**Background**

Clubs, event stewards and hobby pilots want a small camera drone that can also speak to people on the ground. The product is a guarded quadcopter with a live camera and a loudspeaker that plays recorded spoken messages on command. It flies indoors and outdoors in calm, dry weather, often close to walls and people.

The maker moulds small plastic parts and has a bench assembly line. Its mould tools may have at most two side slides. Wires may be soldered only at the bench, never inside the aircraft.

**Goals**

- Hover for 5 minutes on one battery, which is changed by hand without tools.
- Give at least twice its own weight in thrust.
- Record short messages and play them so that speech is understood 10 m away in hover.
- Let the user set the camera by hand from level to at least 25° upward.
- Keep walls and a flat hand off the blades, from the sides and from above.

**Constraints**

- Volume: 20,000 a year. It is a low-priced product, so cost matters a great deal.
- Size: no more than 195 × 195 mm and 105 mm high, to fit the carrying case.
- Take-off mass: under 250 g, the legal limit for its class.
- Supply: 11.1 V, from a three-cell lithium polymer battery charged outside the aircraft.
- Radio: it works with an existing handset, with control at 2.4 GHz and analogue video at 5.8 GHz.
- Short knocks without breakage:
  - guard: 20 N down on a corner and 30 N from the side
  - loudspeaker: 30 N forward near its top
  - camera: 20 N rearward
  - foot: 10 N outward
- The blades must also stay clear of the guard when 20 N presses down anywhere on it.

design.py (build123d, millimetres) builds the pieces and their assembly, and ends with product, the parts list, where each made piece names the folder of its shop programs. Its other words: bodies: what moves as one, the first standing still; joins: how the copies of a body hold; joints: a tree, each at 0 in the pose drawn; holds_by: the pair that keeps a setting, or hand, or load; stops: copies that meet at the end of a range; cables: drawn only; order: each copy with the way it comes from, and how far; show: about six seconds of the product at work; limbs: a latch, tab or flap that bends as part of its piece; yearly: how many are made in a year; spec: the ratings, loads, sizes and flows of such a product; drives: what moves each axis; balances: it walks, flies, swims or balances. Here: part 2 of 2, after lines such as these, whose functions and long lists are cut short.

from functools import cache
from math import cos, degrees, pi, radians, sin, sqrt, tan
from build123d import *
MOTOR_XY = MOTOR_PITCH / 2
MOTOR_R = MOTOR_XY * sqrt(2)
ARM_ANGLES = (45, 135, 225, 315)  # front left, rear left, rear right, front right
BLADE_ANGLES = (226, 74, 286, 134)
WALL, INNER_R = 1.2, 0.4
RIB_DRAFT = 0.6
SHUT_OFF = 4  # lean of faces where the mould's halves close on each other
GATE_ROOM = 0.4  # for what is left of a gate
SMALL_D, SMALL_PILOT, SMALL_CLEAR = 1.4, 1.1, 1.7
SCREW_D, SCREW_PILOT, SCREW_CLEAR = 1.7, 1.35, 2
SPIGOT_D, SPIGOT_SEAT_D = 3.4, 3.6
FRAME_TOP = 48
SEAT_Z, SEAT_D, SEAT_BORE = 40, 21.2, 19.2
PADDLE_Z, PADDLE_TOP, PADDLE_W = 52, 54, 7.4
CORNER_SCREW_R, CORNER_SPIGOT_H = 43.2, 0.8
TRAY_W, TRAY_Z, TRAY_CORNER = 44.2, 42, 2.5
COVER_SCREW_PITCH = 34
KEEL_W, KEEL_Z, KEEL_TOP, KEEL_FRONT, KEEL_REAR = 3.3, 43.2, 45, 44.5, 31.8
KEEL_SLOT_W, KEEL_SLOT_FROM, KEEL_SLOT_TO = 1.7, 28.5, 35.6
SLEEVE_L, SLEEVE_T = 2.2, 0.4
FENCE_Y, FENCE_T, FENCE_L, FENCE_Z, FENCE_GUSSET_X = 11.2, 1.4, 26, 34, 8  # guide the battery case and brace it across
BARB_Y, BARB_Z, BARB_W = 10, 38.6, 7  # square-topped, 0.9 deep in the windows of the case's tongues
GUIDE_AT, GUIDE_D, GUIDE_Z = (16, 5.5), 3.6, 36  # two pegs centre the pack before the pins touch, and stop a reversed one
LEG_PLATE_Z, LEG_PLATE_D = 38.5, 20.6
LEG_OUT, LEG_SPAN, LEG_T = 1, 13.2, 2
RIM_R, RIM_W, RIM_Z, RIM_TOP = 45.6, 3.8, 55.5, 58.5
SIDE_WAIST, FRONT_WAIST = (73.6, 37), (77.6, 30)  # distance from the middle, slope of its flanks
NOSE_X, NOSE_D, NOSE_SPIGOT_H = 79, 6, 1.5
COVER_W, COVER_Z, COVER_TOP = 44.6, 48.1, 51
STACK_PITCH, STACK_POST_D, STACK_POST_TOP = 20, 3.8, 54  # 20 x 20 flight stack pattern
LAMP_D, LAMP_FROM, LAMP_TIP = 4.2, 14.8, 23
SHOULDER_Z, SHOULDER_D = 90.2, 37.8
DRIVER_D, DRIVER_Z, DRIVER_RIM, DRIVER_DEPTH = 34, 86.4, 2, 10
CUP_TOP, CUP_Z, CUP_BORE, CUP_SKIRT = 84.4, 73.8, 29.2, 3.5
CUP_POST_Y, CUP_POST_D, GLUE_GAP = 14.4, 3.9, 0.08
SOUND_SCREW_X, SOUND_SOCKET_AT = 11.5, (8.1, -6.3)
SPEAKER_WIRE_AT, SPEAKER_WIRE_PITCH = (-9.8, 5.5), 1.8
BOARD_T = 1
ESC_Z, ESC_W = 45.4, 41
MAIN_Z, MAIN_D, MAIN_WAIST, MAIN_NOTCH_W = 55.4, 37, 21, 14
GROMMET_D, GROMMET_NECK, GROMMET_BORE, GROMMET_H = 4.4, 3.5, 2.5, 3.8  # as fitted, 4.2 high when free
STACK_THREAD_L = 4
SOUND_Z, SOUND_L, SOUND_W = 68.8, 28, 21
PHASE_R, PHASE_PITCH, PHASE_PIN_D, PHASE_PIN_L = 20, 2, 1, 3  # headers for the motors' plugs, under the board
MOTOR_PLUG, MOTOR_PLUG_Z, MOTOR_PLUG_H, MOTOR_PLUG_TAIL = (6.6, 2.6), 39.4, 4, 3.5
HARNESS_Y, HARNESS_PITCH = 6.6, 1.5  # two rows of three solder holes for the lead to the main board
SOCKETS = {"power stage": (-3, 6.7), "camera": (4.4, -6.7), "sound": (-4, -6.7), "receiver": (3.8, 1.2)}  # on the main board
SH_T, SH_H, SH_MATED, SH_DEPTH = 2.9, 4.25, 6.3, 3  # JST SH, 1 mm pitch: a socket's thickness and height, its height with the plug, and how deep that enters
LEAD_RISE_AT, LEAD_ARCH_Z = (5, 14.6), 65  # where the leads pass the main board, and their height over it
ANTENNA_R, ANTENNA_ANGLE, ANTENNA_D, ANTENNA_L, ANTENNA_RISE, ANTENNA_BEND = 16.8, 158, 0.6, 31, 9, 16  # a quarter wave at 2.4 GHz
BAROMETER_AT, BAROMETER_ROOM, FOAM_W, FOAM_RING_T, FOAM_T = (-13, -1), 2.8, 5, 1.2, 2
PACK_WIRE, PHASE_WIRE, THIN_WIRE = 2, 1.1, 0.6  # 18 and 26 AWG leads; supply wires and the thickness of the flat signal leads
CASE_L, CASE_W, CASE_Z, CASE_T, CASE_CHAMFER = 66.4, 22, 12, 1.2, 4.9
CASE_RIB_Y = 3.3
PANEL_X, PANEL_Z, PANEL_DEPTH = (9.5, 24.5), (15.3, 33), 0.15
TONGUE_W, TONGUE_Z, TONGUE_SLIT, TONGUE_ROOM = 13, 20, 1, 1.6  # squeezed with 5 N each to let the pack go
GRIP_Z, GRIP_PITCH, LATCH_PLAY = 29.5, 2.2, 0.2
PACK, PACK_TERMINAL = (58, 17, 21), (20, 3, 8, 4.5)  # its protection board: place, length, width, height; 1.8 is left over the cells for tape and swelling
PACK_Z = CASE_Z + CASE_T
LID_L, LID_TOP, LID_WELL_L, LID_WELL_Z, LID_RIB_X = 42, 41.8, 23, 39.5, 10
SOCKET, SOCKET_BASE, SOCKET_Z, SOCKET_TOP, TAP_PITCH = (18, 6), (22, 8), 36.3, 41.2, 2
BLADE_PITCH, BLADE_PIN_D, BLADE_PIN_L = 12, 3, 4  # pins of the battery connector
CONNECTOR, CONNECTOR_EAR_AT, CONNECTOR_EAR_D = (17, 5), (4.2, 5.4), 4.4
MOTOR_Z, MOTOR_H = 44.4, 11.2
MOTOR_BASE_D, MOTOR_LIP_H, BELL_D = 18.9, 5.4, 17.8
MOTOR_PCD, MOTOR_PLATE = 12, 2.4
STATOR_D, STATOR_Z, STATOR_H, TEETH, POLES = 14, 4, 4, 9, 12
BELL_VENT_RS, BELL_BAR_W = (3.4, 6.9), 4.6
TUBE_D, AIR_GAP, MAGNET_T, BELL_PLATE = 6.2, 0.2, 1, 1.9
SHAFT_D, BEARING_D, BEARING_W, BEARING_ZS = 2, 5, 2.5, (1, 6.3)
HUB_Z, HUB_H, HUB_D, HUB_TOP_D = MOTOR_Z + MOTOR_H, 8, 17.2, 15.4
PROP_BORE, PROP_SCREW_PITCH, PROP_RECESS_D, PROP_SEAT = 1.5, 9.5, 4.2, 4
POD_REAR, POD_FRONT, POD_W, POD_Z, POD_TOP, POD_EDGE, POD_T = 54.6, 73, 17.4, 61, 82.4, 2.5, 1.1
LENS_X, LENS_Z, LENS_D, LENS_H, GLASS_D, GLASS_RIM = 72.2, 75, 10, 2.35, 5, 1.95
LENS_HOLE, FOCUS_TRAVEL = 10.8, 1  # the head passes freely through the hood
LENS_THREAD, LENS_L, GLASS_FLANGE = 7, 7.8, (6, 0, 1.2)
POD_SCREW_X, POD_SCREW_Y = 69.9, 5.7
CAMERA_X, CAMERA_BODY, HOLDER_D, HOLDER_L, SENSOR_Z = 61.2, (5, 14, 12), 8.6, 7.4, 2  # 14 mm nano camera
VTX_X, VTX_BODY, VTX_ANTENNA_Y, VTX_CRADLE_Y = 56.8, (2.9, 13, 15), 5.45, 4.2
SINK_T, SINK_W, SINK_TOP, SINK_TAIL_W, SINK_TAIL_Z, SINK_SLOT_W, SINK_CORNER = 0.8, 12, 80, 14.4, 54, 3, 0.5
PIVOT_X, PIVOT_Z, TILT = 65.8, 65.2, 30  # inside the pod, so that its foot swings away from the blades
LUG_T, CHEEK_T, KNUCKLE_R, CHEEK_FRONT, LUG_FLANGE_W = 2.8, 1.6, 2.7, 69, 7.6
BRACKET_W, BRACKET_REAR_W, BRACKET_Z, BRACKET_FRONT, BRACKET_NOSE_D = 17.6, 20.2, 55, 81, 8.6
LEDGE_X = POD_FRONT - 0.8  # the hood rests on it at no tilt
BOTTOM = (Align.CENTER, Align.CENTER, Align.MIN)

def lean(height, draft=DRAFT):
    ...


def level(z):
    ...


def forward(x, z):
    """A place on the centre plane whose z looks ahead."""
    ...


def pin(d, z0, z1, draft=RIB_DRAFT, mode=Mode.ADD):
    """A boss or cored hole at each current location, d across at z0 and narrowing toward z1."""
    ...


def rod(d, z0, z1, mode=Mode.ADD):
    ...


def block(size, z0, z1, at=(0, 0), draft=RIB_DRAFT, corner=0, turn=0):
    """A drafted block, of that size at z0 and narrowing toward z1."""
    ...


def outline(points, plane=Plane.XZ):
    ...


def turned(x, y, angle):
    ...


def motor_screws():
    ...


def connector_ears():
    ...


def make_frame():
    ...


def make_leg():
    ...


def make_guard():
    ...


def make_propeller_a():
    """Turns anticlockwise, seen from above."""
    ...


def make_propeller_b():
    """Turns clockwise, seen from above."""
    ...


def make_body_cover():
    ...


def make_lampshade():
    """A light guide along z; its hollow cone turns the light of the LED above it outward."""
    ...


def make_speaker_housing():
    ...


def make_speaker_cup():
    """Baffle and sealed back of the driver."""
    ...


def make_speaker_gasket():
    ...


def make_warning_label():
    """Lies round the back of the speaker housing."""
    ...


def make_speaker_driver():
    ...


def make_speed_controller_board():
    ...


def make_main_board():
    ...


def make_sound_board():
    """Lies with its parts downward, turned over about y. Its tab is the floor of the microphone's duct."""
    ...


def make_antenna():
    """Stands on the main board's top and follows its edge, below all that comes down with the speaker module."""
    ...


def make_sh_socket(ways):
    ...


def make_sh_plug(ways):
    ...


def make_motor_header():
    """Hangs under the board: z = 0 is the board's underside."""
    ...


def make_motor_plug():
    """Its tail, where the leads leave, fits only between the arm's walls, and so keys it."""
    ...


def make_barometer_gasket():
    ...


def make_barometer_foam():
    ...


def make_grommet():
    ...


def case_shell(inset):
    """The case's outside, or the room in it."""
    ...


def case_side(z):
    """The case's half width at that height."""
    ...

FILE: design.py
@cache
def make_battery_case():
    side = Plane.XZ.offset(-CASE_W)
    with BuildPart() as case:
        add(case_shell(0))
        fillet(case.edges().group_by(Axis.Z)[0], 0.8)
        with BuildPart(mode=Mode.SUBTRACT) as room:
            add(case_shell(CASE_T))
            fillet(room.edges().group_by(Axis.Z)[0], 0.3)
        # two shallow panels in each side
        with BuildSketch(side, mode=Mode.PRIVATE) as panels:
            with Locations(*((end * sum(PANEL_X) / 2, sum(PANEL_Z) / 2) for end in (1, -1))):
                RectangleRounded(PANEL_X[1] - PANEL_X[0], PANEL_Z[1] - PANEL_Z[0], 1)
        add(extrude(panels.sketch, 2 * CASE_W, mode=Mode.PRIVATE) - case_shell(PANEL_DEPTH), mode=Mode.SUBTRACT)
        # a tongue in each side, with the window for the frame's barb and three ridges for a finger
        with BuildSketch(side):
            with GridLocations(TONGUE_W + TONGUE_SLIT, 0, 2, 1):
                with Locations((0, TRAY_Z)):
                    SlotOverall(2 * (TRAY_Z - TONGUE_Z), TONGUE_SLIT, rotation=90)
            with Locations((0, TRAY_Z)):
                Rectangle(TONGUE_W + TONGUE_SLIT, 0.8)
            with Locations((0, BARB_Z + LATCH_PLAY)):
                RectangleRounded(BARB_W + 1, BARB_Z + LATCH_PLAY - FENCE_Z - 1.7, 0.3, align=(Align.CENTER, Align.MAX))
        extrude(amount=2 * CASE_W, mode=Mode.SUBTRACT)
        for z in (GRIP_Z - GRIP_PITCH, GRIP_Z, GRIP_Z + GRIP_PITCH):
            y = case_side(z)
            with PolarLocations(0, 2):
                add(extrude(outline([(y - 0.2, z - 0.7), (y + 0.4, z - 0.25), (y + 0.4, z + 0.25), (y - 0.2, z + 0.7)], Plane.YZ), TONGUE_W / 2 - 1.5, both=True, mode=Mode.PRIVATE))
        # ribs that centre the pack; those of the sides carry the lid and stop its ends
        end = CASE_L / 2 - CASE_T
        with BuildPart(mode=Mode.PRIVATE) as rib:
            extrude(outline([(PACK[0] / 2 + 0.2, PACK_Z), (end, PACK_Z), (end + 0.4, TRAY_Z - 0.5), (end - 1.3, TRAY_Z - 0.5)]), 1, both=True)
            add(block((2 * CASE_L, 1.5), PACK_Z, TRAY_Z, draft=0.5), mode=Mode.INTERSECT)
        with PolarLocations(0, 2):
            with GridLocations(0, 2 * CASE_RIB_Y, 1, 2):
                add(rib.part)
        for x, top in ((LID_RIB_X, LID_WELL_Z - CASE_T), (LID_L / 2 + 0.7, LID_TOP)):
            with GridLocations(2 * x, PACK[1] + 4.4, 2, 2):
                posts = add(block((1.5, 4), PACK_Z, top, draft=0.5), mode=Mode.PRIVATE)
            add(posts & case_shell(CASE_T / 2))
    return case.part


def lid_line(drop):
    """The lid's top from end to end, or a line so far under it, as (x, z)."""
    well, web = LID_WELL_L / 2 + drop * 0.6, (LID_TOP - LID_WELL_Z) / 2
    half = [(well, LID_WELL_Z - drop), (well + web, LID_TOP - drop), (LID_L / 2, LID_TOP - drop)]
    return [*((-x, z) for x, z in half[::-1]), *half]


@cache
def make_battery_lid():
    """Carries the pack's socket, so that the cells' height plays no part in the latch."""
    width = lambda z: 2 * (case_side(z) - CASE_T - GLUE_GAP)
    low = LID_WELL_Z - CASE_T
    with BuildPart() as lid:
        extrude(outline([*lid_line(0), *lid_line(CASE_T)[::-1]]), width(low) / 2, both=True)
        with BuildSketch(level(low)):
            RectangleRounded(SOCKET[0] + 0.2, SOCKET[1] + 0.2, 1.1)
            with GridLocations(0, width(low) + 2 * TONGUE_ROOM, 1, 2):
                RectangleRounded(TONGUE_W + 2 * TONGUE_SLIT, 4 * TONGUE_ROOM, 1)
            with Locations(GUIDE_AT):
                Circle(GUIDE_D / 2 + 0.1)
            with Locations((-GUIDE_AT[0], GUIDE_AT[1])):
                SlotOverall(GUIDE_D + 0.8, GUIDE_D + 0.2)
        extrude(amount=LID_TOP - low, mode=Mode.SUBTRACT)
    return lid.part


def make_battery():
    place, length, width, height = PACK_TERMINAL
    with BuildPart() as pack:
        with BuildSketch():
            RectangleRounded(*PACK[:2], 3)
        extrude(amount=PACK[2])
        fillet(pack.edges().group_by(Axis.Z)[-1], 1)
        with Locations((place, 0, PACK[2])):
            Box(length, width, height, align=BOTTOM)
    return pack.part


def make_battery_socket():
    """Between its two poles lie the charger's three contacts: two cell taps and the thermistor."""
    with BuildPart() as socket:
        for size, top in ((SOCKET_BASE, LID_WELL_Z - CASE_T), (SOCKET, SOCKET_TOP)):
            with BuildSketch(level(SOCKET_Z)):
                RectangleRounded(*size, 1)
            extrude(amount=top - SOCKET_Z)
        with GridLocations(BLADE_PITCH, 0, 2, 1):
            rod(BLADE_PIN_D, SOCKET_TOP - BLADE_PIN_L - 0.4, SOCKET_TOP, Mode.SUBTRACT)
        with GridLocations(TAP_PITCH, 0, 3, 1):
            rod(1, SOCKET_TOP - 3, SOCKET_TOP, Mode.SUBTRACT)
    return socket.part


def make_battery_connector():
    """Stands under the board: z = 0 is the board's underside. Its two ears, with M2 inserts, are screwed to the tray's floor."""
    floor = TRAY_Z + WALL - ESC_Z
    with BuildPart() as plug:
        with BuildSketch():
            RectangleRounded(*CONNECTOR, 1)
        extrude(amount=SOCKET_TOP + 0.4 - ESC_Z)
        with BuildSketch():
            with connector_ears():
                Circle(CONNECTOR_EAR_D / 2)
            with Locations(*((side * CONNECTOR_EAR_AT[0], side * CONNECTOR_EAR_AT[1] / 2) for side in (1, -1))):
                Rectangle(CONNECTOR_EAR_D, CONNECTOR_EAR_AT[1])
            with connector_ears():
                Circle(1, mode=Mode.SUBTRACT)
        extrude(amount=floor)
        with GridLocations(BLADE_PITCH, 0, 2, 1):
            rod(BLADE_PIN_D, SOCKET_TOP - BLADE_PIN_L - ESC_Z, BOARD_T + 0.5)
        chamfer(plug.edges().group_by(Axis.Z)[0], 0.7)
    return plug.part


# ---------------------------------------------------------------- camera


def pod(inset):
    """The hood's outside, or the room in it."""
    with BuildPart() as part:
        add(block((POD_FRONT - POD_REAR - 2 * inset, POD_W - 2 * inset), POD_Z, POD_TOP - inset, ((POD_FRONT + POD_REAR) / 2, 0), corner=POD_EDGE - inset))
        fillet(part.edges().group_by(Axis.Z)[-1], POD_EDGE - inset - 0.4)
    return part.part


def pod_screws():
    return Locations((POD_SCREW_X, POD_SCREW_Y), (POD_SCREW_X, -POD_SCREW_Y))


def lens_way():
    """The room of the lens's head, over all its focus travel."""
    with BuildPart() as way:
        with Locations(forward(LENS_X - FOCUS_TRAVEL, LENS_Z)):
            rod(LENS_HOLE, 0, 30)
    return way.part


CAMERA_Z = LENS_Z - CAMERA_BODY[2] / 2
VTX_Z = CAMERA_Z + CAMERA_BODY[2] - VTX_BODY[2]
VTX_LEAD_X, VTX_FRONT = VTX_X + VTX_BODY[0] / 2, VTX_X + VTX_BODY[0]
BASE_REAR, FORK_W = VTX_X + GATE_ROOM, LUG_T + 2 * CHEEK_T


@cache
def make_camera_hood():
    with BuildPart() as hood:
        add(pod(0))
        add(pod(POD_T), mode=Mode.SUBTRACT)
        for side in (1, -1):
            add(block((4.6, 4.6), POD_TOP - POD_T + 0.4, POD_Z + WALL, (POD_SCREW_X + 0.7, side * (POD_SCREW_Y + 0.7)), corner=1.7) & pod(POD_T / 2))
            # ribs that stand on the base, between camera and transmitter
            add(block((1.4, 2.4), POD_TOP - POD_T + 0.4, POD_Z + WALL, ((VTX_FRONT + CAMERA_X) / 2, side * (POD_W / 2 - 1.6)), 0.5) & pod(POD_T / 2))
            # and ribs that centre the camera behind the lens's hole
            y, wall = side * (CAMERA_BODY[1] / 2 + 0.05), side * (POD_W - POD_T) / 2
            rib = outline([(y, POD_TOP - 1), (y + side * 0.1, CAMERA_Z + 2), (wall, CAMERA_Z - 1), (wall, POD_TOP - 1)], Plane.YZ.offset(CAMERA_X + CAMERA_BODY[0] / 2))
            add(extrude(rib, 0.5, both=True, mode=Mode.PRIVATE) & pod(POD_T / 2))
        with pod_screws():
            pin(SMALL_PILOT + 0.08, POD_Z + WALL, POD_Z + 6.5, mode=Mode.SUBTRACT)
        add(lens_way(), mode=Mode.SUBTRACT)
    return hood.part


def make_lens_barrel():
    """Looks along z from the back of its head. Thread: M7 x 0.35 board-lens mount."""
    r, barrel, glass = LENS_D / 2, LENS_THREAD / 2, GLASS_D / 2
    with BuildPart() as lens:
        revolve(outline([(glass, GLASS_RIM), (r - 1.1, GLASS_RIM - 0.4), (r - 0.9, GLASS_RIM - 0.2), (r - 0.3, GLASS_RIM - 0.2), (r, GLASS_RIM - 0.5), (r, 0), (barrel, 0), (barrel, 0.3 - LENS_L), (barrel - 0.3, -LENS_L), (glass, -LENS_L)]), Axis.Z)
        rod(*GLASS_FLANGE, Mode.SUBTRACT)
    return lens.part


def make_lens_glass():
    r = GLASS_D / 2
    with BuildPart() as glass:
        with BuildSketch(Plane.XZ):
            with BuildLine():
                TangentArc((0, LENS_H), (r, GLASS_RIM), tangent=(1, 0))
                Polyline((r, GLASS_RIM), (r, 1 - LENS_L), (0, 1 - LENS_L), (0, LENS_H))
            make_face()
        revolve(axis=Axis.Z)
        rod(*GLASS_FLANGE)
    return glass.part


def fork_gap():
    """The room of the bracket's lug, up through the pod's floor; the cheeks touch the lug at its knuckle."""
    rear, top = CAMERA_X - 0.1, CAMERA_Z + 2
    return block((CHEEK_FRONT - rear, LUG_T + 2 * lean(PIVOT_Z + KNUCKLE_R - POD_Z, RIB_DRAFT)), POD_Z, top, ((CHEEK_FRONT + rear) / 2, 0))


def cheek_side():
    """The outline of the hinge's cheeks, from the floor's underside up to the camera's cradle."""
    top, back, face = POD_Z + WALL, CAMERA_X - 0.7, CAMERA_X + CAMERA_BODY[0] + 0.1
    front, lip = CHEEK_FRONT - 0.1, CAMERA_Z + 1.4
    return outline([(back, POD_Z), (front, POD_Z), (front, top), (front - lean(PIVOT_Z + 1 - top, SHUT_OFF), PIVOT_Z + 1), (face + 1, lip), (face + lean(lip - CAMERA_Z, SHUT_OFF), lip), (face, CAMERA_Z), (back, CAMERA_Z)])


@cache
def make_camera_base():
    """Floor of the pod. The cheeks of its hinge carry the camera, and their cross wall the transmitter."""
    top, gap = POD_Z + WALL, 2 * POD_T + 0.2
    wall, back = VTX_FRONT + 0.1, CAMERA_X - 0.2
    with BuildPart() as base:
        add(block((POD_FRONT - gap / 2 - BASE_REAR, POD_W - gap), POD_Z, top, ((POD_FRONT - gap / 2 + BASE_REAR) / 2, 0), 3, POD_EDGE - gap / 2))
        with BuildPart(mode=Mode.PRIVATE) as cheeks:
            extrude(cheek_side(), FORK_W, both=True)
            add(block((2 * POD_FRONT, FORK_W + 2 * lean(PIVOT_Z - KNUCKLE_R - top, RIB_DRAFT)), top, CAMERA_Z + 2), mode=Mode.INTERSECT)
        add(cheeks.part)
        add(block((back - wall, 2 * VTX_CRADLE_Y + WALL), top, CAMERA_Z + 2, ((back + wall) / 2, 0)))
        with GridLocations(0, 2 * VTX_CRADLE_Y, 1, 2):
            add(block((wall + 0.5 - BASE_REAR - 0.2, WALL), top, VTX_Z, ((wall + 0.5 + BASE_REAR + 0.2) / 2, 0)))
        add(fork_gap(), mode=Mode.SUBTRACT)
        with Locations((PIVOT_X, 0, PIVOT_Z)):
            Cylinder(1.05, POD_W, rotation=(90, 0, 0), mode=Mode.SUBTRACT)
        with pod_screws():
            rod(SMALL_CLEAR, POD_Z, top, Mode.SUBTRACT)
        # a way for the transmitter's socket, and vents
        with BuildSketch(level(POD_Z)):
            with Locations((wall, 0)):
                Rectangle(2 * VTX_BODY[0], 5.6, align=(Align.MAX, Align.CENTER))
            with Locations((CAMERA_X + 3, POD_W / 2 - 1.1), (CAMERA_X + 3, 1.1 - POD_W / 2)):
                RectangleRounded(5, 3.4, 0.6)
        extrude(amount=WALL, mode=Mode.SUBTRACT)
    return base.part


BRACKET_SLOT = (FRONT_WAIST[0] - RIM_W / 2 - 0.1, FRONT_WAIST[0] + RIM_W / 2 + 0.1)


@cache
def make_camera_bracket():
    rear, front = BRACKET_SLOT
    lip, pivot = rear - 1.3, Vector(PIVOT_X, PIVOT_Z)
    with BuildPart() as bracket:
        add(block((BRACKET_FRONT - lip, BRACKET_W), BRACKET_Z, POD_Z, ((BRACKET_FRONT + lip) / 2, 0), corner=0.6))
        add(block((3, BRACKET_REAR_W), BRACKET_Z, POD_Z - 1, (lip + 1.6, 0), corner=0.6))
        with Locations((NOSE_X, 0)):
            pin(BRACKET_NOSE_D, BRACKET_Z, POD_Z)
        add(block((2 * (lip - LEDGE_X), BRACKET_W - 2), POD_Z - 1.5, POD_Z, (lip, 0)))
        add(block((front - rear + 0.1, 2 * BRACKET_W), BRACKET_Z, RIM_TOP, (FRONT_WAIST[0], 0)), mode=Mode.SUBTRACT)
        with Locations((NOSE_X, 0)):
            pin(NOSE_D + 0.3, BRACKET_Z, RIM_TOP, mode=Mode.SUBTRACT)
            pin(SPIGOT_D, RIM_TOP, RIM_TOP - NOSE_SPIGOT_H, 5)
            pin(SCREW_PILOT + 0.05, RIM_TOP - NOSE_SPIGOT_H, POD_Z, mode=Mode.SUBTRACT)
        # the lug of the hinge, on an arm with a flange; its heel meets the pod's floor at full tilt
        tip, throat = (pivot + turned(x - PIVOT_X, POD_Z - PIVOT_Z, TILT) for x in (VTX_FRONT + 0.2, CAMERA_X + 0.2))
        toe, under = tip.X + lean(tip.Y - BRACKET_Z, TILT), POD_Z - 0.4
        with BuildSketch(Plane.XZ):
            add(outline([(lip + 0.5, BRACKET_Z), (toe, BRACKET_Z), tip, throat, pivot - (KNUCKLE_R, 0), pivot + (KNUCKLE_R, 0), (PIVOT_X + KNUCKLE_R, under + 0.5), (CHEEK_FRONT, under), (lip + 0.5, under)], Plane.XY))
            with Locations(pivot):
                Circle(KNUCKLE_R)
                Circle(1.05, mode=Mode.SUBTRACT)
        extrude(amount=LUG_T / 2, both=True)
        with BuildSketch(level(BRACKET_Z)):
            Polygon((toe + 0.5, -LUG_T / 2), (lip + 0.5, -LUG_FLANGE_W / 2), (lip + 0.5, LUG_FLANGE_W / 2), (toe + 0.5, LUG_T / 2), align=None)
        extrude(amount=1.5)
    return bracket.part


def sink_outline():
    """As (y, z): its tail hangs under the pod in the propellers' wash, slotted for the lead."""
    half = [(SINK_SLOT_W / 2, POD_Z - 3), (SINK_SLOT_W / 2, SINK_TAIL_Z), (SINK_TAIL_W / 2, SINK_TAIL_Z), (SINK_TAIL_W / 2, POD_Z - 0.5), (SINK_W / 2, POD_Z - 0.5), (SINK_W / 2, SINK_TOP)]
    return [*half, *((-y, z) for y, z in half[::-1])]


def make_heat_sink():
    """Lies flat; its x runs across the pod."""
    with BuildPart() as sink:
        with BuildSketch() as plan:
            Polygon(*sink_outline(), align=None)
            fillet(plan.vertices(), SINK_CORNER)
        extrude(amount=SINK_T)
    return sink.part


def make_lead_sleeve():
    """Stretched over the keel's tip and the camera's lead, as its strain relief."""
    half, lead = KEEL_W / 2, (1.5 * THIN_WIRE + 0.15, KEEL_TOP + THIN_WIRE + 0.15)
    bore = outline([(half, KEEL_Z), (half, KEEL_TOP), lead, (-lead[0], lead[1]), (-half, KEEL_TOP), (-half, KEEL_Z)], Plane.YZ)
    with BuildPart() as sleeve:
        extrude(offset(bore, SLEEVE_T, mode=Mode.PRIVATE), SLEEVE_L, dir=(-1, 0, 0))
        extrude(bore, SLEEVE_L, dir=(-1, 0, 0), mode=Mode.SUBTRACT)
    return sleeve.part


def make_camera():
    """Looks along z from the back of its board."""
    depth, width, height = CAMERA_BODY
    with BuildPart() as camera:
        with BuildSketch():
            RectangleRounded(width, height, 1.5)
        extrude(amount=depth)
        rod(HOLDER_D, depth, HOLDER_L)
        chamfer(camera.edges().sort_by(Axis.Z)[-1], 0.3)
        rod(LENS_THREAD, SENSOR_Z, HOLDER_L, Mode.SUBTRACT)
    return camera.part


def make_video_transmitter():
    depth, width, height = VTX_BODY
    with BuildPart() as vtx:
        with BuildSketch():
            RectangleRounded(width, height, 1.5)
        extrude(amount=depth)
        with Locations(Location((0, -height / 2 - SH_H, depth / 2), (90, 0, 0))):
            add(make_sh_socket(3))
        # its antenna, a quarter wave at 5.8 GHz
        root, knee = (VTX_ANTENNA_Y, 1 - height / 2, depth / 2), (VTX_ANTENNA_Y, -3.2 - height / 2, depth / 2)
        with BuildLine() as path:
            FilletPolyline(root, knee, (*knee[:2], depth / 2 + 9.6), radius=1.5)
        with BuildSketch(Plane(root, z_dir=(0, -1, 0))):
            Circle(ANTENNA_D / 2)
        sweep(path=path.line)
    return vtx.part


# ---------------------------------------------------------------- motor, bought; its leads leave toward -x


def make_motor_base():
    top = BEARING_ZS[1] + BEARING_W
    with BuildPart() as base:
        rod(MOTOR_BASE_D, 0, MOTOR_LIP_H)
        chamfer(base.edges().sort_by(Axis.Z)[0], 0.3)
        rod(BELL_D + 0.4, MOTOR_PLATE, MOTOR_LIP_H, Mode.SUBTRACT)
        rod(TUBE_D, MOTOR_PLATE, top)
        rod(BEARING_D - 0.8, 0, top, Mode.SUBTRACT)
        rod(BEARING_D, 0, BEARING_ZS[0] + BEARING_W, Mode.SUBTRACT)
        rod(BEARING_D, BEARING_ZS[1], top, Mode.SUBTRACT)
        with motor_screws():
            rod(2, 0, MOTOR_PLATE, Mode.SUBTRACT)
        with BuildSketch():
            with PolarLocations(MOTOR_PCD / 2 + 0.2, 4):
                RectangleRounded(4.6, 3.8, 0.8)
        extrude(amount=MOTOR_PLATE, mode=Mode.SUBTRACT)
    return base.part


def make_motor_stator():
    with BuildPart() as stator:
        with BuildSketch(level(STATOR_Z)):
            Circle(STATOR_D / 2)
            Circle(STATOR_D / 2 - 0.6, mode=Mode.SUBTRACT)
            with PolarLocations(STATOR_D / 2, TEETH, 180 / TEETH):
                Rectangle(2, 1.1, mode=Mode.SUBTRACT)
            with PolarLocations(5, TEETH):
                Rectangle(3.2, 1.2)
            Circle(TUBE_D / 2 + 0.8)
            Circle(TUBE_D / 2, mode=Mode.SUBTRACT)
        extrude(amount=STATOR_H)
    return stator.part


def make_motor_winding():
    with BuildPart() as winding:
        with BuildSketch(Plane.YZ.offset(4), mode=Mode.PRIVATE) as coil:
            with Locations((0, STATOR_Z + STATOR_H / 2)):
                RectangleRounded(2.7, STATOR_H + 1.6, 0.9)
                Rectangle(1.2, STATOR_H, mode=Mode.SUBTRACT)
        with PolarLocations(0, TEETH):
            add(extrude(coil.sketch, 2.2, mode=Mode.PRIVATE))
        with BuildSketch(level(STATOR_Z - 1.1)):
            Circle(6.1)
            Circle(4.6, mode=Mode.SUBTRACT)
        extrude(amount=0.5)
    return winding.part


def make_motor_bearing():
    with BuildPart() as bearing:
        rod(BEARING_D, 0, BEARING_W)
        rod(SHAFT_D, 0, BEARING_W, Mode.SUBTRACT)
        with BuildSketch(level(-0.1), level(BEARING_W - 0.1)):
            Circle(BEARING_D / 2 - 0.4)
            Circle(SHAFT_D / 2 + 0.4, mode=Mode.SUBTRACT)
        extrude(amount=0.2, mode=Mode.SUBTRACT)
    return bearing.part


MAGNET_R = STATOR_D / 2 + AIR_GAP


def make_motor_bell():
    under = MOTOR_H - BELL_PLATE
    with BuildPart() as bell:
        rod(BELL_D, STATOR_Z - 0.6, MOTOR_H)
        chamfer(bell.edges().sort_by(Axis.Z)[-1], 0.3)
        rod(2 * (MAGNET_R + MAGNET_T), 0, under, Mode.SUBTRACT)
        rod(SHAFT_D + 0.8, BEARING_ZS[1] + BEARING_W, under)
        with GridLocations(PROP_SCREW_PITCH, 0, 2, 1):
            rod(2, under, MOTOR_H, Mode.SUBTRACT)
        with BuildSketch(level(under)) as vents:
            Circle(BELL_VENT_RS[1])
            Circle(BELL_VENT_RS[0], mode=Mode.SUBTRACT)
            Rectangle(BELL_D, BELL_BAR_W, mode=Mode.SUBTRACT)
            Rectangle(WALL, BELL_D, mode=Mode.SUBTRACT)
            fillet(vents.vertices(), 0.5)
        extrude(amount=BELL_PLATE, mode=Mode.SUBTRACT)
        # shaft, and the clip under the lower bearing
        rod(SHAFT_D, 0.2, MOTOR_H)
        rod(PROP_BORE, MOTOR_H, MOTOR_H + HUB_H - 0.8)
        chamfer(bell.edges().sort_by(Axis.Z)[-1], 0.3)
        rod(SHAFT_D + 0.8, BEARING_ZS[0] - 0.4, BEARING_ZS[0])
    return bell.part


def make_motor_magnets():
    with BuildPart() as ring:
        with BuildSketch(level(STATOR_Z - 0.2)):
            Circle(MAGNET_R + MAGNET_T)
            Circle(MAGNET_R, mode=Mode.SUBTRACT)
            with PolarLocations(MAGNET_R, POLES):
                Rectangle(1.6 * MAGNET_T, 0.6, mode=Mode.SUBTRACT)
        extrude(amount=STATOR_H + 0.4)
    return ring.part


# ---------------------------------------------------------------- fasteners


def make_tapping_screw(d, length):
    with BuildPart() as screw:
        revolve(outline([(0, -length), (0.1 * d, -length), (d / 2, 0.8 * d - length), (d / 2, 0), (0.95 * d, 0), (0.95 * d, 0.48 * d), (0.66 * d, 0.83 * d), (0, 0.83 * d)]), Axis.Z)
        with Locations((0, 0, 0.83 * d)):
            Box(d, 0.25 * d, 0.8 * d, mode=Mode.SUBTRACT)
            Box(0.25 * d, d, 0.8 * d, mode=Mode.SUBTRACT)
    return screw.part


def make_damper_screw():
    """Its shoulder stops on the post, and so sets the grommet's squeeze."""
    with BuildPart() as screw:
        add(make_tapping_screw(SCREW_D, GROMMET_H + STACK_THREAD_L))
        rod(GROMMET_BORE, -GROMMET_H, 0)
        rod(GROMMET_D - 0.2, 0, 0.4)
    return screw.part


def make_cap_screw(length):
    with BuildPart() as screw:
        revolve(outline([(0, -length), (0.76, -length), (1, 0.24 - length), (1, 0), (1.9, 0), (1.9, 1.8), (1.75, 2), (0, 2)]), Axis.Z)
        with BuildSketch(level(2)):
            RegularPolygon(0.75, 6, major_radius=False)
        extrude(amount=-1.1, mode=Mode.SUBTRACT)
    return screw.part


def make_lock_nut():
    with BuildPart() as nut:
        with BuildSketch():
            RegularPolygon(2, 6, major_radius=False)
        extrude(amount=1.6)
        pin(3.8, 1.6, 2.2, 27)
        rod(2, 0, 2.2, Mode.SUBTRACT)
    return nut.part


# ---------------------------------------------------------------- assembly

SEATS = [Rot(Z=a) * Pos(MOTOR_R, 0) for a in ARM_ANGLES]
MOTORS = [seat * Pos(0, 0, MOTOR_Z) for seat in SEATS]
ROTORS = [Pos(*turned(MOTOR_R, 0, a), MOTOR_Z) * Rot(Z=b) for a, b in zip(ARM_ANGLES, BLADE_ANGLES)]
HEADERS = [Rot(Z=a) * Pos(PHASE_R, 0) for a in ARM_ANGLES]
LENS = forward(LENS_X, LENS_Z)
FROM_BELOW = Rot(X=180)
SOUND_MOUTH = (SOUND_SOCKET_AT[0] + SH_H / 2, SOUND_SOCKET_AT[1], SOUND_Z - SH_T / 2)
MOUTHS = {name: Location((*at, MAIN_Z + BOARD_T + SH_H), (0, 0, 180 if at[1] < 0 else 0)) for name, at in SOCKETS.items()}
MOUTHS.update({"sound board": Plane(SOUND_MOUTH, (0, 1, 0), (1, 0, 0)).location, "transmitter": Plane((VTX_LEAD_X, 0, VTX_Z - SH_H), (0, 1, 0), (0, 0, -1)).location})


def square(pitch):
    return [turned(pitch / sqrt(2), 0, a) for a in ARM_ANGLES]


if __name__ == "__main__":
    leg, lampshade, grommet = make_leg(), make_lampshade(), make_grommet()
    propeller_a, propeller_b = make_propeller_a(), make_propeller_b()
    motor_base, stator, winding, bearing = make_motor_base(), make_motor_stator(), make_motor_winding(), make_motor_bearing()
    bell, magnets = make_motor_bell(), make_motor_magnets()
    header, motor_plug, camera_plug, sound_plug = make_motor_header(), make_motor_plug(), make_sh_plug(3), make_sh_plug(4)
    long_cap, short_cap, stub_cap = make_cap_screw(8), make_cap_screw(6), make_cap_screw(3)
    small_screw, screw, stack_screw = make_tapping_screw(SMALL_D, 5), make_tapping_screw(SCREW_D, 5), make_damper_screw()
    assembly = Compound(children=[
        Location() * make_frame(),  # Frame-1
        Location() * make_guard(),  # Guard-1
        *[seat * leg for seat in SEATS],  # Leg
        *[motor * motor_base for motor in MOTORS],  # Motor base
        *[motor * stator for motor in MOTORS],  # Motor stator
        *[motor * winding for motor in MOTORS],  # Motor winding
        *[motor * Pos(0, 0, z) * bearing for motor in MOTORS for z in BEARING_ZS],  # Motor bearing
        *[rotor * bell for rotor in ROTORS],  # Motor bell
        *[rotor * magnets for rotor in ROTORS],  # Motor magnets
        *[rotor * Pos(0, 0, MOTOR_H) * propeller_a for rotor in ROTORS[0::2]],  # Propeller A
        *[rotor * Pos(0, 0, MOTOR_H) * propeller_b for rotor in ROTORS[1::2]],  # Propeller B
        *[rotor * Pos(side * PROP_SCREW_PITCH / 2, 0, MOTOR_H + PROP_SEAT) * short_cap for rotor in ROTORS for side in (1, -1)],  # Propeller screw
        *[seat * Pos(*at, LEG_PLATE_Z) * FROM_BELOW * long_cap for seat in SEATS for at in square(MOTOR_PCD / sqrt(2))],  # Motor screw
        *[seat * Pos(CORNER_SCREW_R, 0, PADDLE_Z) * FROM_BELOW * screw for seat in SEATS],  # Guard screw
        Location((0, 0, ESC_Z)) * make_speed_controller_board(),  # Speed controller board-1
        Location((0, 0, ESC_Z)) * make_battery_connector(),  # Battery connector-1

        *[ear * Pos(0, 0, TRAY_Z) * FROM_BELOW * stub_cap for ear in connector_ears()],  # Connector screw
        *[place * Pos(0, 0, ESC_Z) * header for place in HEADERS],  # Motor header
        *[place * Pos(0, 0, MOTOR_PLUG_Z) * motor_plug for place in HEADERS],  # Motor plug
        Location() * make_body_cover(),  # Body cover-1
        *[Location((*at, ESC_Z + BOARD_T + WALL)) * small_screw for at in square(COVER_SCREW_PITCH)],  # Cover screw
        Location((0, 0, MAIN_Z)) * make_main_board(),  # Main board-1
        MOUTHS["power stage"] * make_sh_socket(6),  # Power socket-1
        MOUTHS["power stage"] * make_sh_plug(6),  # Power plug-1
        MOUTHS["camera"] * make_sh_socket(3),  # Camera socket-1
        *[MOUTHS[name] * camera_plug for name in ("camera", "transmitter")],  # Camera plug
        MOUTHS["sound"] * make_sh_socket(4),  # Sound socket-1
        MOUTHS["sound board"] * make_sh_socket(4),  # Sound board socket-1
        *[MOUTHS[name] * sound_plug for name in ("sound", "sound board")],  # Sound plug
        Location((*turned(ANTENNA_R, 0, ANTENNA_ANGLE), MAIN_Z + BOARD_T), (0, 0, ANTENNA_ANGLE + 93)) * make_antenna(),  # Antenna-1
        Location((*BAROMETER_AT, MAIN_Z + BOARD_T)) * make_barometer_gasket(),  # Barometer gasket-1
        Location((*BAROMETER_AT, MAIN_Z + BOARD_T + FOAM_RING_T)) * make_barometer_foam(),  # Barometer foam-1
        *[Location((*at, STACK_POST_TOP)) * grommet for at in square(STACK_PITCH)],  # Grommet
        *[Location((*at, STACK_POST_TOP + GROMMET_H)) * stack_screw for at in square(STACK_PITCH)],  # Main board screw
        *[Rot(Z=a) * forward(LAMP_FROM, COVER_TOP) * lampshade for a in (0, 180)],  # Lampshade
        Location() * make_speaker_housing(),  # Speaker housing-1
        Location() * make_warning_label(),  # Warning label-1
        Location() * make_speaker_cup(),  # Speaker cup-1
        Location((0, 0, CUP_TOP)) * make_speaker_gasket(),  # Speaker gasket-1
        Location((0, 0, DRIVER_Z)) * make_speaker_driver(),  # Speaker driver-1
        Location((0, 0, SOUND_Z + BOARD_T), (0, 180, 0)) * make_sound_board(),  # Sound board-1
        *[Location((side * SOUND_SCREW_X, 0, SOUND_Z)) * FROM_BELOW * screw for side in (1, -1)],  # Sound board screw
        *[Location((0, side * CUP_POST_Y, COVER_TOP - WALL)) * FROM_BELOW * screw for side in (1, -1)],  # Speaker screw
        Location() * make_battery_case(),  # Battery case-1
        Location((0, 0, PACK_Z)) * make_battery(),  # Battery-1
        Location() * make_battery_lid(),  # Battery lid-1
        Location() * make_battery_socket(),  # Battery socket-1
        Location() * make_camera_bracket(),  # Camera bracket-1
        Location((NOSE_X, 0, RIM_Z)) * FROM_BELOW * screw,  # Bracket screw-1
        Location() * make_camera_base(),  # Camera base-1
        Location() * make_camera_hood(),  # Camera hood-1
        LENS * make_lens_barrel(),  # Lens barrel-1
        LENS * make_lens_glass(),  # Lens glass-1
        forward(CAMERA_X, LENS_Z) * make_camera(),  # Camera-1
        forward(VTX_X, VTX_Z + VTX_BODY[2] / 2) * make_video_transmitter(),  # Video transmitter-1
        forward(VTX_X - SINK_T, 0) * make_heat_sink(),  # Heat sink-1
        *[Location((POD_SCREW_X, side * POD_SCREW_Y, POD_Z)) * FROM_BELOW * small_screw for side in (1, -1)],  # Hood screw
        Location((PIVOT_X, FORK_W / 2, PIVOT_Z), (-90, 0, 0)) * make_cap_screw(10),  # Tilt screw-1
        Location((PIVOT_X, -FORK_W / 2, PIVOT_Z), (90, 0, 0)) * make_lock_nut(),  # Tilt nut-1
        Location((KEEL_FRONT, 0, 0)) * make_lead_sleeve(),  # Lead sleeve-1
    ])


def copies(piece, count, first=1):
    return [f"{piece}-{k}" for k in range(first, first + count)]


def tapped(points, z0, z1):
    return [{"male": False, "d": 2, "pitch": 0.4, "from": [x, y, z0], "to": [x, y, z1]} for x, y in points]


def moulded(folder, material, finish):
    return {"folder": folder, "material": material, "finish": finish}


def motor_part(finish, material, grams, **more):
    return {"bought": "brushless outrunner motor 1404, 4600 KV, 11.1 V, 9 A peak", "finish": finish, "material": material, "grams": grams, **more}


def cable(d, finish, *way, on_pod=0):
    """way: (point, direction); so many of the first points lie on the camera pod, the others on the airframe."""
    return {"d": d, "finish": finish, "through": [["camera pod" if k < on_pod else "airframe", [round(v, 2) for v in at], [round(v, 3) for v in to]] for k, (at, to) in enumerate(way)]}


def phase_wire(angle, k):
    """From the winding down through the seat, and along the arm's channel into the plug."""
    bend, y, z, drop = 3.6, k * (PHASE_WIRE + 0.02), SEAT_Z + 0.7, MOTOR_R - 5.2
    way = [((drop, y, MOTOR_Z + STATOR_Z - 1.1), DOWN), ((drop, y, z + bend), DOWN), ((drop - bend, y, z), AFT), ((PHASE_R + MOTOR_PLUG[1] / 2 + MOTOR_PLUG_TAIL, y, z), AFT)]
    return cable(PHASE_WIRE, "black rubber", *(((*turned(*at[:2], angle), at[2]), (*turned(*to[:2], angle), to[2])) for at, to in way))


def lead(finishes, *way, on_pod=0):
    """Wires side by side. way: (point, direction, bearing of the line across them)."""
    across = lambda k, bearing: Vector(turned((k - (len(finishes) - 1) / 2) * (THIN_WIRE + 0.05), 0, bearing))
    return [cable(THIN_WIRE, finish, *((Vector(at) + across(k, bearing), to) for at, to, bearing in way), on_pod=on_pod) for k, finish in enumerate(finishes)]


def up_to_plug(name, side):
    """From the cover's opening under the main board, up through its notch, over and down into a plug. side: 1 on the left, -1 on the right."""
    (sx, sy), x, y = SOCKETS[name], -side * LEAD_RISE_AT[0], side * LEAD_RISE_AT[1]
    low, bend, out, home = COVER_TOP + 1.4, LEAD_ARCH_Z - PLUG_TOP, (0, side, 0), Vector(sx - x, sy - y).normalized()
    return [(at, to, 0) for at, to in (((x, y - side * 5, low), out), ((x, y - side * bend, low), out), ((x, y, low + bend), UP), ((x, y, PLUG_TOP), UP),
                                       (Vector(x, y, LEAD_ARCH_Z) + home * bend, home), (Vector(sx, sy, LEAD_ARCH_Z) - home * bend, home), ((sx, sy, PLUG_TOP), DOWN))]


def sound_lead():
    """From the main board to the sound board, with the slack that lets the speaker module lie beside its place while it is plugged."""
    (x, y), z, r, (mx, my, mz) = SOCKETS["sound"], LEAD_ARCH_Z, 3.5, SOUND_MOUTH
    end, left, right = mx + SH_MATED - SH_H, (0, 1, 0), (0, -1, 0)
    return [((x, y, PLUG_TOP), UP, 0), ((x, y + z - PLUG_TOP, z), left, 0), ((x, -r, z), left, 0), ((x + r, 0, z), AHEAD, -90), ((end - 2 * r - 0.5, 0, z), AHEAD, -90),
            ((end - r - 0.5, r, z), left, 0), ((end - r - 0.5, 6, z), left, 0), ((end - 0.5, 6 + r, z), AHEAD, -90), ((end + 3, 6, z), right, -180),
            ((end + 3, my + 3, mz), right, -180), ((end, my, mz), AFT, -270)]


SUPPLY = ("red rubber", "black rubber")
THREE_WIRES = (*SUPPLY, "white rubber")
WHITE, GREY, POD_GREY = "#f4f4f4 plastic", "#9a9c9d plastic", "#bfc4c9 plastic"
UP, DOWN, AHEAD, AFT = [0, 0, 1], [0, 0, -1], [1, 0, 0], [-1, 0, 0]
PLUG_TOP, LEAD_Z = MAIN_Z + BOARD_T + SH_MATED, KEEL_TOP + 0.4
ROTOR_NAMES = ("front left rotor", "rear left rotor", "rear right rotor", "front right rotor")
PROPELLERS = ("Propeller A-1", "Propeller B-1", "Propeller A-2", "Propeller B-2")
SPINS = (1, -1, 1, -1)

product = {
    "name": "Guarded camera quadcopter with loudspeaker",
    "yearly": 20000,
    "pieces": {
        "Frame": moulded("frame", "PA6-GF30", GREY),
        "Guard": moulded("guard", "PA6-GF30", WHITE),
        "Leg": moulded("leg", "PA6", GREY),
        "Propeller A": moulded("propeller_a", "PA6-GF30", "#777777 plastic"),
        "Propeller B": moulded("propeller_b", "PA6-GF30", "#777777 plastic"),
        "Body cover": moulded("body_cover", "PC-ABS", "#adadad plastic"),
        "Lampshade": moulded("lampshade", "PC", "#6a1426 plastic"),
        "Speaker housing": moulded("speaker_housing", "ABS", WHITE),
        "Speaker cup": moulded("speaker_cup", "ABS", WHITE),
        "Battery case": moulded("battery_case", "PC-ABS", GREY),
        "Battery lid": moulded("battery_lid", "PC-ABS", GREY),
        "Camera bracket": moulded("camera_bracket", "PC-ABS", POD_GREY),
        "Camera base": moulded("camera_base", "PC-ABS", POD_GREY),
        "Camera hood": moulded("camera_hood", "PC-ABS", POD_GREY),
        "Heat sink": {"folder": "heat_sink", "material": "aluminium 1050-H14", "finish": "aluminium"},
        "Speaker gasket": {"folder": "speaker_gasket", "material": "foam", "finish": "black foam"},
        "Barometer gasket": {"folder": "barometer_gasket", "material": "foam", "finish": "black foam"},
        "Barometer foam": {"folder": "barometer_foam", "material": "foam", "finish": "black foam"},
        "Speed controller board": {"folder": "speed_controller_board", "material": "FR4"},
        "Main board": {"folder": "main_board", "material": "FR4"},
        "Sound board": {"folder": "sound_board", "material": "FR4"},
        "Motor base": motor_part("black paint", "aluminium 6061-T6", 1.6, threads=tapped(square(MOTOR_PCD / sqrt(2)), 0, MOTOR_PLATE)),
        "Motor stator": motor_part("steel", "electrical steel M270-35A", 1.8),
        "Motor winding": motor_part("copper", "copper", 1.4),
        "Motor bearing": motor_part("steel", "bearing steel 100Cr6", 0.2),
        "Motor bell": motor_part("aluminium", "aluminium 7075-T6", 2.6, threads=tapped([(PROP_SCREW_PITCH / 2, 0), (-PROP_SCREW_PITCH / 2, 0)], MOTOR_H, MOTOR_H - BELL_PLATE)),
        "Motor magnets": motor_part("nickel", "neodymium", 1.2),
        "Motor plug": {"bought": "three-way right-angle plug, 1 mm gold contacts at 2 mm pitch, 10 A, crimped to the motor's leads", "finish": "black plastic", "grams": 0.15},
        "Motor header": {"bought": "three-pin header, 1 mm gold pins at 2 mm pitch, 10 A", "finish": "black plastic", "grams": 0.15},
        "Battery": {"bought": "lithium polymer battery 3S 11.1 V 0.52 Ah 80C, with protection board, thermistor and cell taps", "finish": "#6f7072 plastic", "grams": 42},
        "Battery socket": {"bought": "battery socket, two 3 mm gold contacts, 40 A, and three signal contacts", "finish": "black plastic", "grams": 1},
        "Battery connector": {"bought": "two-pin battery connector with screw ears, 3 mm gold pins, 40 A", "finish": "black plastic", "grams": 1.3,
                              "threads": tapped([tuple(ear.position)[:2] for ear in connector_ears()], TRAY_Z + WALL - ESC_Z, 0)},
        **{name: {"bought": f"JST SH {part}", "finish": "white plastic", "grams": grams} for name, part, grams in (
            ("Power socket", "socket BM06B-SRSS-TB", 0.12), ("Power plug", "plug SHR-06V-S", 0.06), ("Camera socket", "socket BM03B-SRSS-TB", 0.07), ("Camera plug", "plug SHR-03V-S", 0.03),
            ("Sound socket", "socket BM04B-SRSS-TB", 0.09), ("Sound board socket", "socket SM04B-SRSS-TB", 0.09), ("Sound plug", "plug SHR-04V-S", 0.04))},
        "Speaker driver": {"bought": "loudspeaker driver 34 mm 4 ohm 3 W", "finish": "#b4b4b4 paint", "grams": 10},
        "Camera": {"bought": "14 mm nano camera module with M7 lens holder, 5 V 0.6 W", "finish": "black plastic", "grams": 1.1,
                   "threads": [{"male": False, "d": LENS_THREAD, "pitch": 0.35, "from": [0, 0, HOLDER_L], "to": [0, 0, SENSOR_Z]}]},
        "Lens glass": {"bought": "M7 wide-angle board lens, 1.8 mm", "finish": "clear", "material": "glass", "grams": 0.4},
        "Lens barrel": {"bought": "M7 wide-angle board lens, 1.8 mm", "finish": "#21181c plastic", "grams": 0.3,
                        "threads": [{"male": True, "d": LENS_THREAD, "pitch": 0.35, "from": [0, 0, -1], "to": [0, 0, -LENS_L]}]},
        "Video transmitter": {"bought": "5.8 GHz 25 mW video transmitter module with wire antenna, socket and control line, 5 V 1 W", "finish": "green plastic", "grams": 1},
        "Antenna": {"bought": "2.4 GHz wire antenna, 31 mm", "material": "copper", "finish": "copper", "grams": 0.1},
        "Grommet": {"bought": "silicone damping grommet for a 3.5 mm hole", "material": "silicone", "finish": "black rubber", "grams": 0.05},
        "Lead sleeve": {"bought": "silicone cable sleeve, 2.5 mm bore", "material": "silicone", "finish": "white rubber", "grams": 0.02},
        "Warning label": {"bought": "self-adhesive polyester label, 30 x 12 mm, cut to the tower's taper, printed KEEP FINGERS OUT / DISARM MOTORS / BEFORE HANDLING", "finish": "#f2c230 plastic", "grams": 0.1},
        # propeller and motor screws go in with low-strength thread lock, at 0.08 N m; the tapping screws hold by the threads that they form
        "Propeller screw": {"bought": "ISO4762 M2x6"},
        "Motor screw": {"bought": "ISO4762 M2x8"},
        "Connector screw": {"bought": "ISO4762 M2x3"},
        "Tilt screw": {"bought": "ISO4762 M2x10"},
        "Tilt nut": {"bought": "ISO10511 M2"},
        **{name: {"bought": "TAPPING 1.7x5"} for name in ("Guard screw", "Bracket screw", "Speaker screw", "Sound board screw")},
        **{name: {"bought": "TAPPING 1.4x5"} for name in ("Cover screw", "Hood screw")},
        "Main board screw": {"bought": "shoulder tapping screw for rubber dampers, thread 1.7 x 4, shoulder 2.5 x 3.8", "finish": "zinc steel", "grams": 0.27,
                             "threads": [{"male": True, "d": SCREW_D, "pitch": -0.765, "from": [0, 0, -GROMMET_H], "to": [0, 0, -GROMMET_H - STACK_THREAD_L]}]},
    },
    "bodies": {
        "airframe": ["Frame-1"],
        **{name: [f"Motor bell-{k + 1}", f"Motor magnets-{k + 1}", PROPELLERS[k], *copies("Propeller screw", 2, 2 * k + 1)] for k, name in enumerate(ROTOR_NAMES)},
        "camera pod": ["Camera base-1", "Camera hood-1", "Lens barrel-1", "Lens glass-1", "Camera-1", "Video transmitter-1", "Heat sink-1", "Camera plug-2", *copies("Hood screw", 2)],
    },
    "joins": [
        ["Speaker cup-1", "Speaker housing-1", "glue"],  # solvent cement, which sets under a weight and also seals the duct: cup, driver and housing are changed as one
        ["Warning label-1", "Speaker housing-1", "glue"],  # self-adhesive
        ["Camera-1", "Camera base-1", "glue"],  # neutral silicone; PTFE tape on the lens's thread keeps the focus
        ["Video transmitter-1", "Camera base-1", "glue"],
        ["Heat sink-1", "Video transmitter-1", "glue"],  # thermal adhesive
        ["Lead sleeve-1", "Frame-1", "press"],  # stretched by a third, and drawn as fitted
        ["Battery-1", "Battery case-1", "glue"],  # double-sided tape
        ["Battery lid-1", "Battery case-1", "glue"],  # solvent cement
        ["Battery socket-1", "Battery lid-1", "glue"],  # epoxy
        ["Battery case-1", "Frame-1", "snap"],  # square barbs: it comes off only while both tongues are squeezed
        *([part, "Speed controller board-1", "solder"] for part in ("Battery connector-1", *copies("Motor header", 4))),
        *([f"{name} socket-1", "Main board-1", "solder"] for name in ("Power", "Camera", "Sound")),
        ["Sound board socket-1", "Sound board-1", "solder"],
        # the plugs hold by the grip of their contacts
        *([plug, socket, "press"] for plug, socket in (
            *zip(copies("Motor plug", 4), copies("Motor header", 4)), ("Power plug-1", "Power socket-1"), ("Camera plug-1", "Camera socket-1"), ("Camera plug-2", "Video transmitter-1"),
            ("Sound plug-1", "Sound socket-1"), ("Sound plug-2", "Sound board socket-1"))),
        ["Antenna-1", "Main board-1", "solder"],
        ["Barometer gasket-1", "Main board-1", "glue"],  # both foams are self-adhesive
        ["Barometer foam-1", "Barometer gasket-1", "glue"],
    ],
    "joints": [
        *({"name": name, "type": "hinge", "on": "airframe", "moves": name, "at": [*turned(MOTOR_R, 0, a), HUB_Z], "axis": [0, 0, spin]} for name, a, spin in zip(ROTOR_NAMES, ARM_ANGLES, SPINS)),
        # set by hand, and kept by the cheeks that the tilt screw squeezes onto the lug
        {"name": "camera tilt", "type": "hinge", "on": "airframe", "moves": "camera pod", "at": [PIVOT_X, 0, PIVOT_Z], "axis": [0, -1, 0], "range": [0, TILT], "holds_by": ["Camera base-1", "Camera bracket-1"]},
    ],
    "limbs": [{"name": name, "of": "Battery case-1", "box": [[-(TONGUE_W + TONGUE_SLIT) / 2, min(side * 5, side * CASE_W), TONGUE_Z], [(TONGUE_W + TONGUE_SLIT) / 2, max(side * 5, side * CASE_W), TRAY_Z]],
               "at": [0, side * (case_side(TONGUE_Z) - CASE_T / 2), TONGUE_Z], "axis": [side, 0, 0], "range": [0, 4]} for name, side in (("left tongue", 1), ("right tongue", -1))],
    "stops": [
        {"joint": "camera tilt", "at": 0, "between": ["Camera hood-1", "Camera bracket-1"]},
        {"joint": "camera tilt", "at": TILT, "between": ["Camera base-1", "Camera bracket-1"]},
    ],
    # 2.1 mN m an ampere, less 0.5 A idle: 5 A lasting in the propeller's wash, 9 A at peak while it speeds up.
    # A propeller takes about 3.8 mN m in hover (0.49 N at 23,000 rpm) and 10 mN m at full throttle (1.3 N at 38,000 rpm), which empties the pack in 80 s.
    "drives": [{"joint": name, "by": [f"Motor stator-{k + 1}", f"Motor magnets-{k + 1}"], "rated": 0.009, "peak": 0.017, "speed": 38000 * 6} for k, name in enumerate(ROTOR_NAMES)],
    "balances": True,
    # 11.1 V, 4 A in hover, 22 A at full throttle and 37 A while all four motors speed up: protected pack (41 A) > socket and connector (40 A) > speed controller board.
    #   Taking the pack out isolates it; the handset disarms the motors. The pack is charged outside, balanced by the cell taps in its socket.
    #   Each motor: a plug and three 26 AWG leads from its own three half bridges (35 A transistors), 9 A at peak. Its position is read from the back-EMF; a stalled one gives none, and is cut off.
    #   Main board: 1.1 A at the sound's crests, through a 1.5 A fuse, and four throttle lines, by the six-way lead.
    # 5 V, 2 A, from the main board's converter: sound board 1.25 A at the crests (four-way lead), two lamps, the spare receiver socket, and, through a load switch, transmitter and camera 0.3 A.
    #   The third wire of their lead sets the video channel from the handset. Without the propellers' wash, the switch opens a minute after the motors stop.
    # 3.3 V, from a regulator on each board: processors, gyro, barometer, radio, flash memory and microphone.
    # Loudspeaker: two leads from the class-D amplifier, 3 W into 4 ohm.
    "cables": [
        *(phase_wire(angle, k) for angle in ARM_ANGLES for k in (-1, 0, 1)),
        *(cable(d, finish, *(((x, y, SOCKET_Z + 1), AFT) for x in (PACK_TERMINAL[0] - PACK_TERMINAL[1] / 2, SOCKET_BASE[0] / 2)))
          for d, y, finish in zip((PACK_WIRE, PACK_WIRE, THIN_WIRE), (2, -2, 0), THREE_WIRES)),
        *lead(THREE_WIRES, ((0, HARNESS_Y - 1, ESC_Z + BOARD_T - 0.2), UP, 0), ((-2, HARNESS_Y - 1, COVER_TOP - 1), (-0.6, 0, 1), 0), *up_to_plug("power stage", 1)),
        *lead(("white rubber", "#c8c8c8 rubber", "white rubber"), ((VTX_LEAD_X, 0, VTX_Z - SH_MATED), DOWN, 90), ((VTX_LEAD_X, 0, SINK_TAIL_Z + 2), DOWN, 90),
              ((KEEL_FRONT + 8.5, 0, LEAD_Z - 3), AFT, 90), ((KEEL_FRONT + 1, 0, LEAD_Z), AFT, 90), ((KEEL_SLOT_FROM, 0, LEAD_Z), AFT, 90), ((TRAY_W / 2, 0, FRAME_TOP - 0.6), AFT, 90),
              ((LAMP_FROM - 3, 0, FRAME_TOP - 0.6), AFT, 90), ((LEAD_RISE_AT[0], -4, COVER_TOP - 1), (0, -1, 1), 0), *up_to_plug("camera", -1), on_pod=2),
        *(cable(THIN_WIRE, finish, *(((x, y, LENS_Z), AHEAD) for x in (VTX_FRONT, CAMERA_X)), on_pod=2) for y, finish in zip((-1, 0, 1), (*SUPPLY, "yellow rubber"))),
        *lead(THREE_WIRES, *sound_lead()),
        *(cable(THIN_WIRE, finish, ((x, SPEAKER_WIRE_AT[1], SOUND_Z + BOARD_T), UP), ((x, SPEAKER_WIRE_AT[1], DRIVER_Z - 4.6), UP))
          for x, finish in ((SPEAKER_WIRE_AT[0] - SPEAKER_WIRE_PITCH / 2, "black rubber"), (SPEAKER_WIRE_AT[0] + SPEAKER_WIRE_PITCH / 2, "red rubber"))),
    ],
    # Wires are soldered only on the bench, in their groups; in the aircraft every lead is plugged while its socket lies open.
    "order": [
        {"put": ["Frame-1"]},
        *({"put": [*(f"Motor {part}-{k + 1}" for part in ("base", "stator", "winding", "bell", "magnets")), *copies("Motor bearing", 2, 2 * k + 1)], "from": UP, "travel": 15} for k in range(4)),
        {"put": copies("Leg", 4), "from": DOWN, "travel": 10},
        {"put": copies("Motor screw", 16), "from": DOWN, "travel": 50},
        {"group": "power stage", "steps": [{"put": ["Speed controller board-1"]}, {"put": ["Battery connector-1", *copies("Motor header", 4)], "from": DOWN, "travel": 6}]},
        {"put": ["@power stage"], "from": UP, "travel": 20},
        {"put": [*copies("Connector screw", 2), *copies("Motor plug", 4)], "from": DOWN, "travel": 14},
        {"put": ["Body cover-1"], "from": UP, "travel": 15},
        {"put": [*copies("Cover screw", 4), *copies("Lampshade", 2)], "from": UP, "travel": 12},
        {"group": "flight controller", "steps": [
            {"put": ["Main board-1"]},
            {"put": ["Power socket-1", "Camera socket-1", "Sound socket-1", *copies("Grommet", 4), "Antenna-1", "Barometer gasket-1"], "from": UP, "travel": 6},
            {"put": ["Barometer foam-1"], "from": UP, "travel": 6},
        ]},
        {"put": ["@flight controller"], "from": UP, "travel": 10},
        {"put": copies("Main board screw", 4), "from": UP, "travel": 20},
        {"group": "speaker module", "steps": [
            {"put": ["Speaker cup-1"]},
            {"put": ["Speaker gasket-1"], "from": UP, "travel": 5},
            {"put": ["Speaker driver-1"], "from": UP, "travel": 15},
            {"group": "sound stage", "steps": [{"put": ["Sound board-1"]}, {"put": ["Sound board socket-1"], "from": DOWN, "travel": 4}, {"put": ["Sound plug-2"], "from": AHEAD, "travel": 8}]},
            {"put": ["@sound stage"], "from": DOWN, "travel": 25},
            {"put": copies("Sound board screw", 2), "from": DOWN, "travel": 25},
            {"put": ["Speaker housing-1"], "from": UP, "travel": 45},
            {"put": ["Warning label-1"], "from": AFT, "travel": 8},
        ]},
        {"put": ["Power plug-1", "Camera plug-1", "Sound plug-1"], "from": UP, "travel": 10},
        {"put": ["@speaker module"], "from": UP, "travel": 20},
        {"put": copies("Speaker screw", 2), "from": DOWN, "travel": 25},
        {"put": list(PROPELLERS), "from": UP, "travel": 40},
        {"put": copies("Propeller screw", 8), "from": UP, "travel": 12},
        {"put": ["Guard-1"], "from": UP, "travel": 45},
        {"put": copies("Guard screw", 4), "from": DOWN, "travel": 8},
        {"group": "camera", "steps": [
            {"put": ["Camera base-1"]},
            {"put": ["Camera bracket-1"], "from": DOWN, "travel": 12},
            {"put": ["Tilt screw-1"], "from": [0, 1, 0], "travel": 16},
            {"put": ["Tilt nut-1"], "from": [0, -1, 0], "travel": 10},
            {"put": ["Camera-1", "Video transmitter-1"], "from": UP, "travel": 14},
            {"put": ["Heat sink-1"], "from": AFT, "travel": 5},
            {"put": ["Camera hood-1"], "from": UP, "travel": 25},
            {"put": copies("Hood screw", 2), "from": DOWN, "travel": 12},
            {"put": ["Lens barrel-1", "Lens glass-1"], "from": AHEAD, "travel": 12},
        ]},
        {"put": ["@camera"], "from": UP, "travel": 25},
        {"put": ["Bracket screw-1"], "from": DOWN, "travel": 8},
        {"put": ["Lead sleeve-1"], "from": AHEAD, "travel": 4},
        {"put": ["Camera plug-2"], "from": DOWN, "travel": 12},
        {"group": "battery pack", "steps": [
            {"put": ["Battery case-1"]},
            {"put": ["Battery-1"], "from": UP, "travel": 32},
            {"group": "lid", "steps": [{"put": ["Battery lid-1"]}, {"put": ["Battery socket-1"], "from": DOWN, "travel": 6}]},
            {"put": ["@lid"], "from": UP, "travel": 10},
        ]},
        {"put": ["@battery pack"], "from": DOWN, "travel": 18},
    ],
    "show": [
        {"move": {"camera tilt": 25}, "seconds": 1},
        {"light": True, "seconds": 0.5},
        {"move": {name: 360 for name in ROTOR_NAMES}, "seconds": 1.2},
        {"move": {name: 3240 for name in ROTOR_NAMES}, "seconds": 3, "steady": True},
        {"move": {"camera tilt": 0}, "seconds": 0.8},
    ],
    "spec": {"size": [177, 177, 93.5], "grams": 180, "volts": 11.1, "watts": 45, "run_hours": 0.083,
             # short loads on what stands out: a firm finger, or a knock of 5 to 15 times its weight
             "loads": [{"on": "Guard-1", "newtons": 20, "way": DOWN, "at": [*turned(MOTOR_R + CORNER_SCREW_R, 0, ARM_ANGLES[0]), RIM_TOP]},
                       {"on": "Guard-1", "newtons": 30, "way": [0, -1, 0], "at": [MOTOR_XY, MOTOR_XY + RIM_R, RIM_TOP]},
                       {"on": "Speaker housing-1", "newtons": 30, "way": AHEAD, "at": [-SHOULDER_D / 2, 0, SHOULDER_Z]},
                       {"on": "Camera hood-1", "newtons": 20, "way": AFT, "at": [POD_FRONT, 0, POD_TOP - POD_EDGE]},
                       {"on": "Leg-1", "newtons": 10, "way": [1, 1, 0], "at": [*turned(MOTOR_R + LEG_OUT - LEG_SPAN / 2, 0, ARM_ANGLES[0]), 1]}]},
}
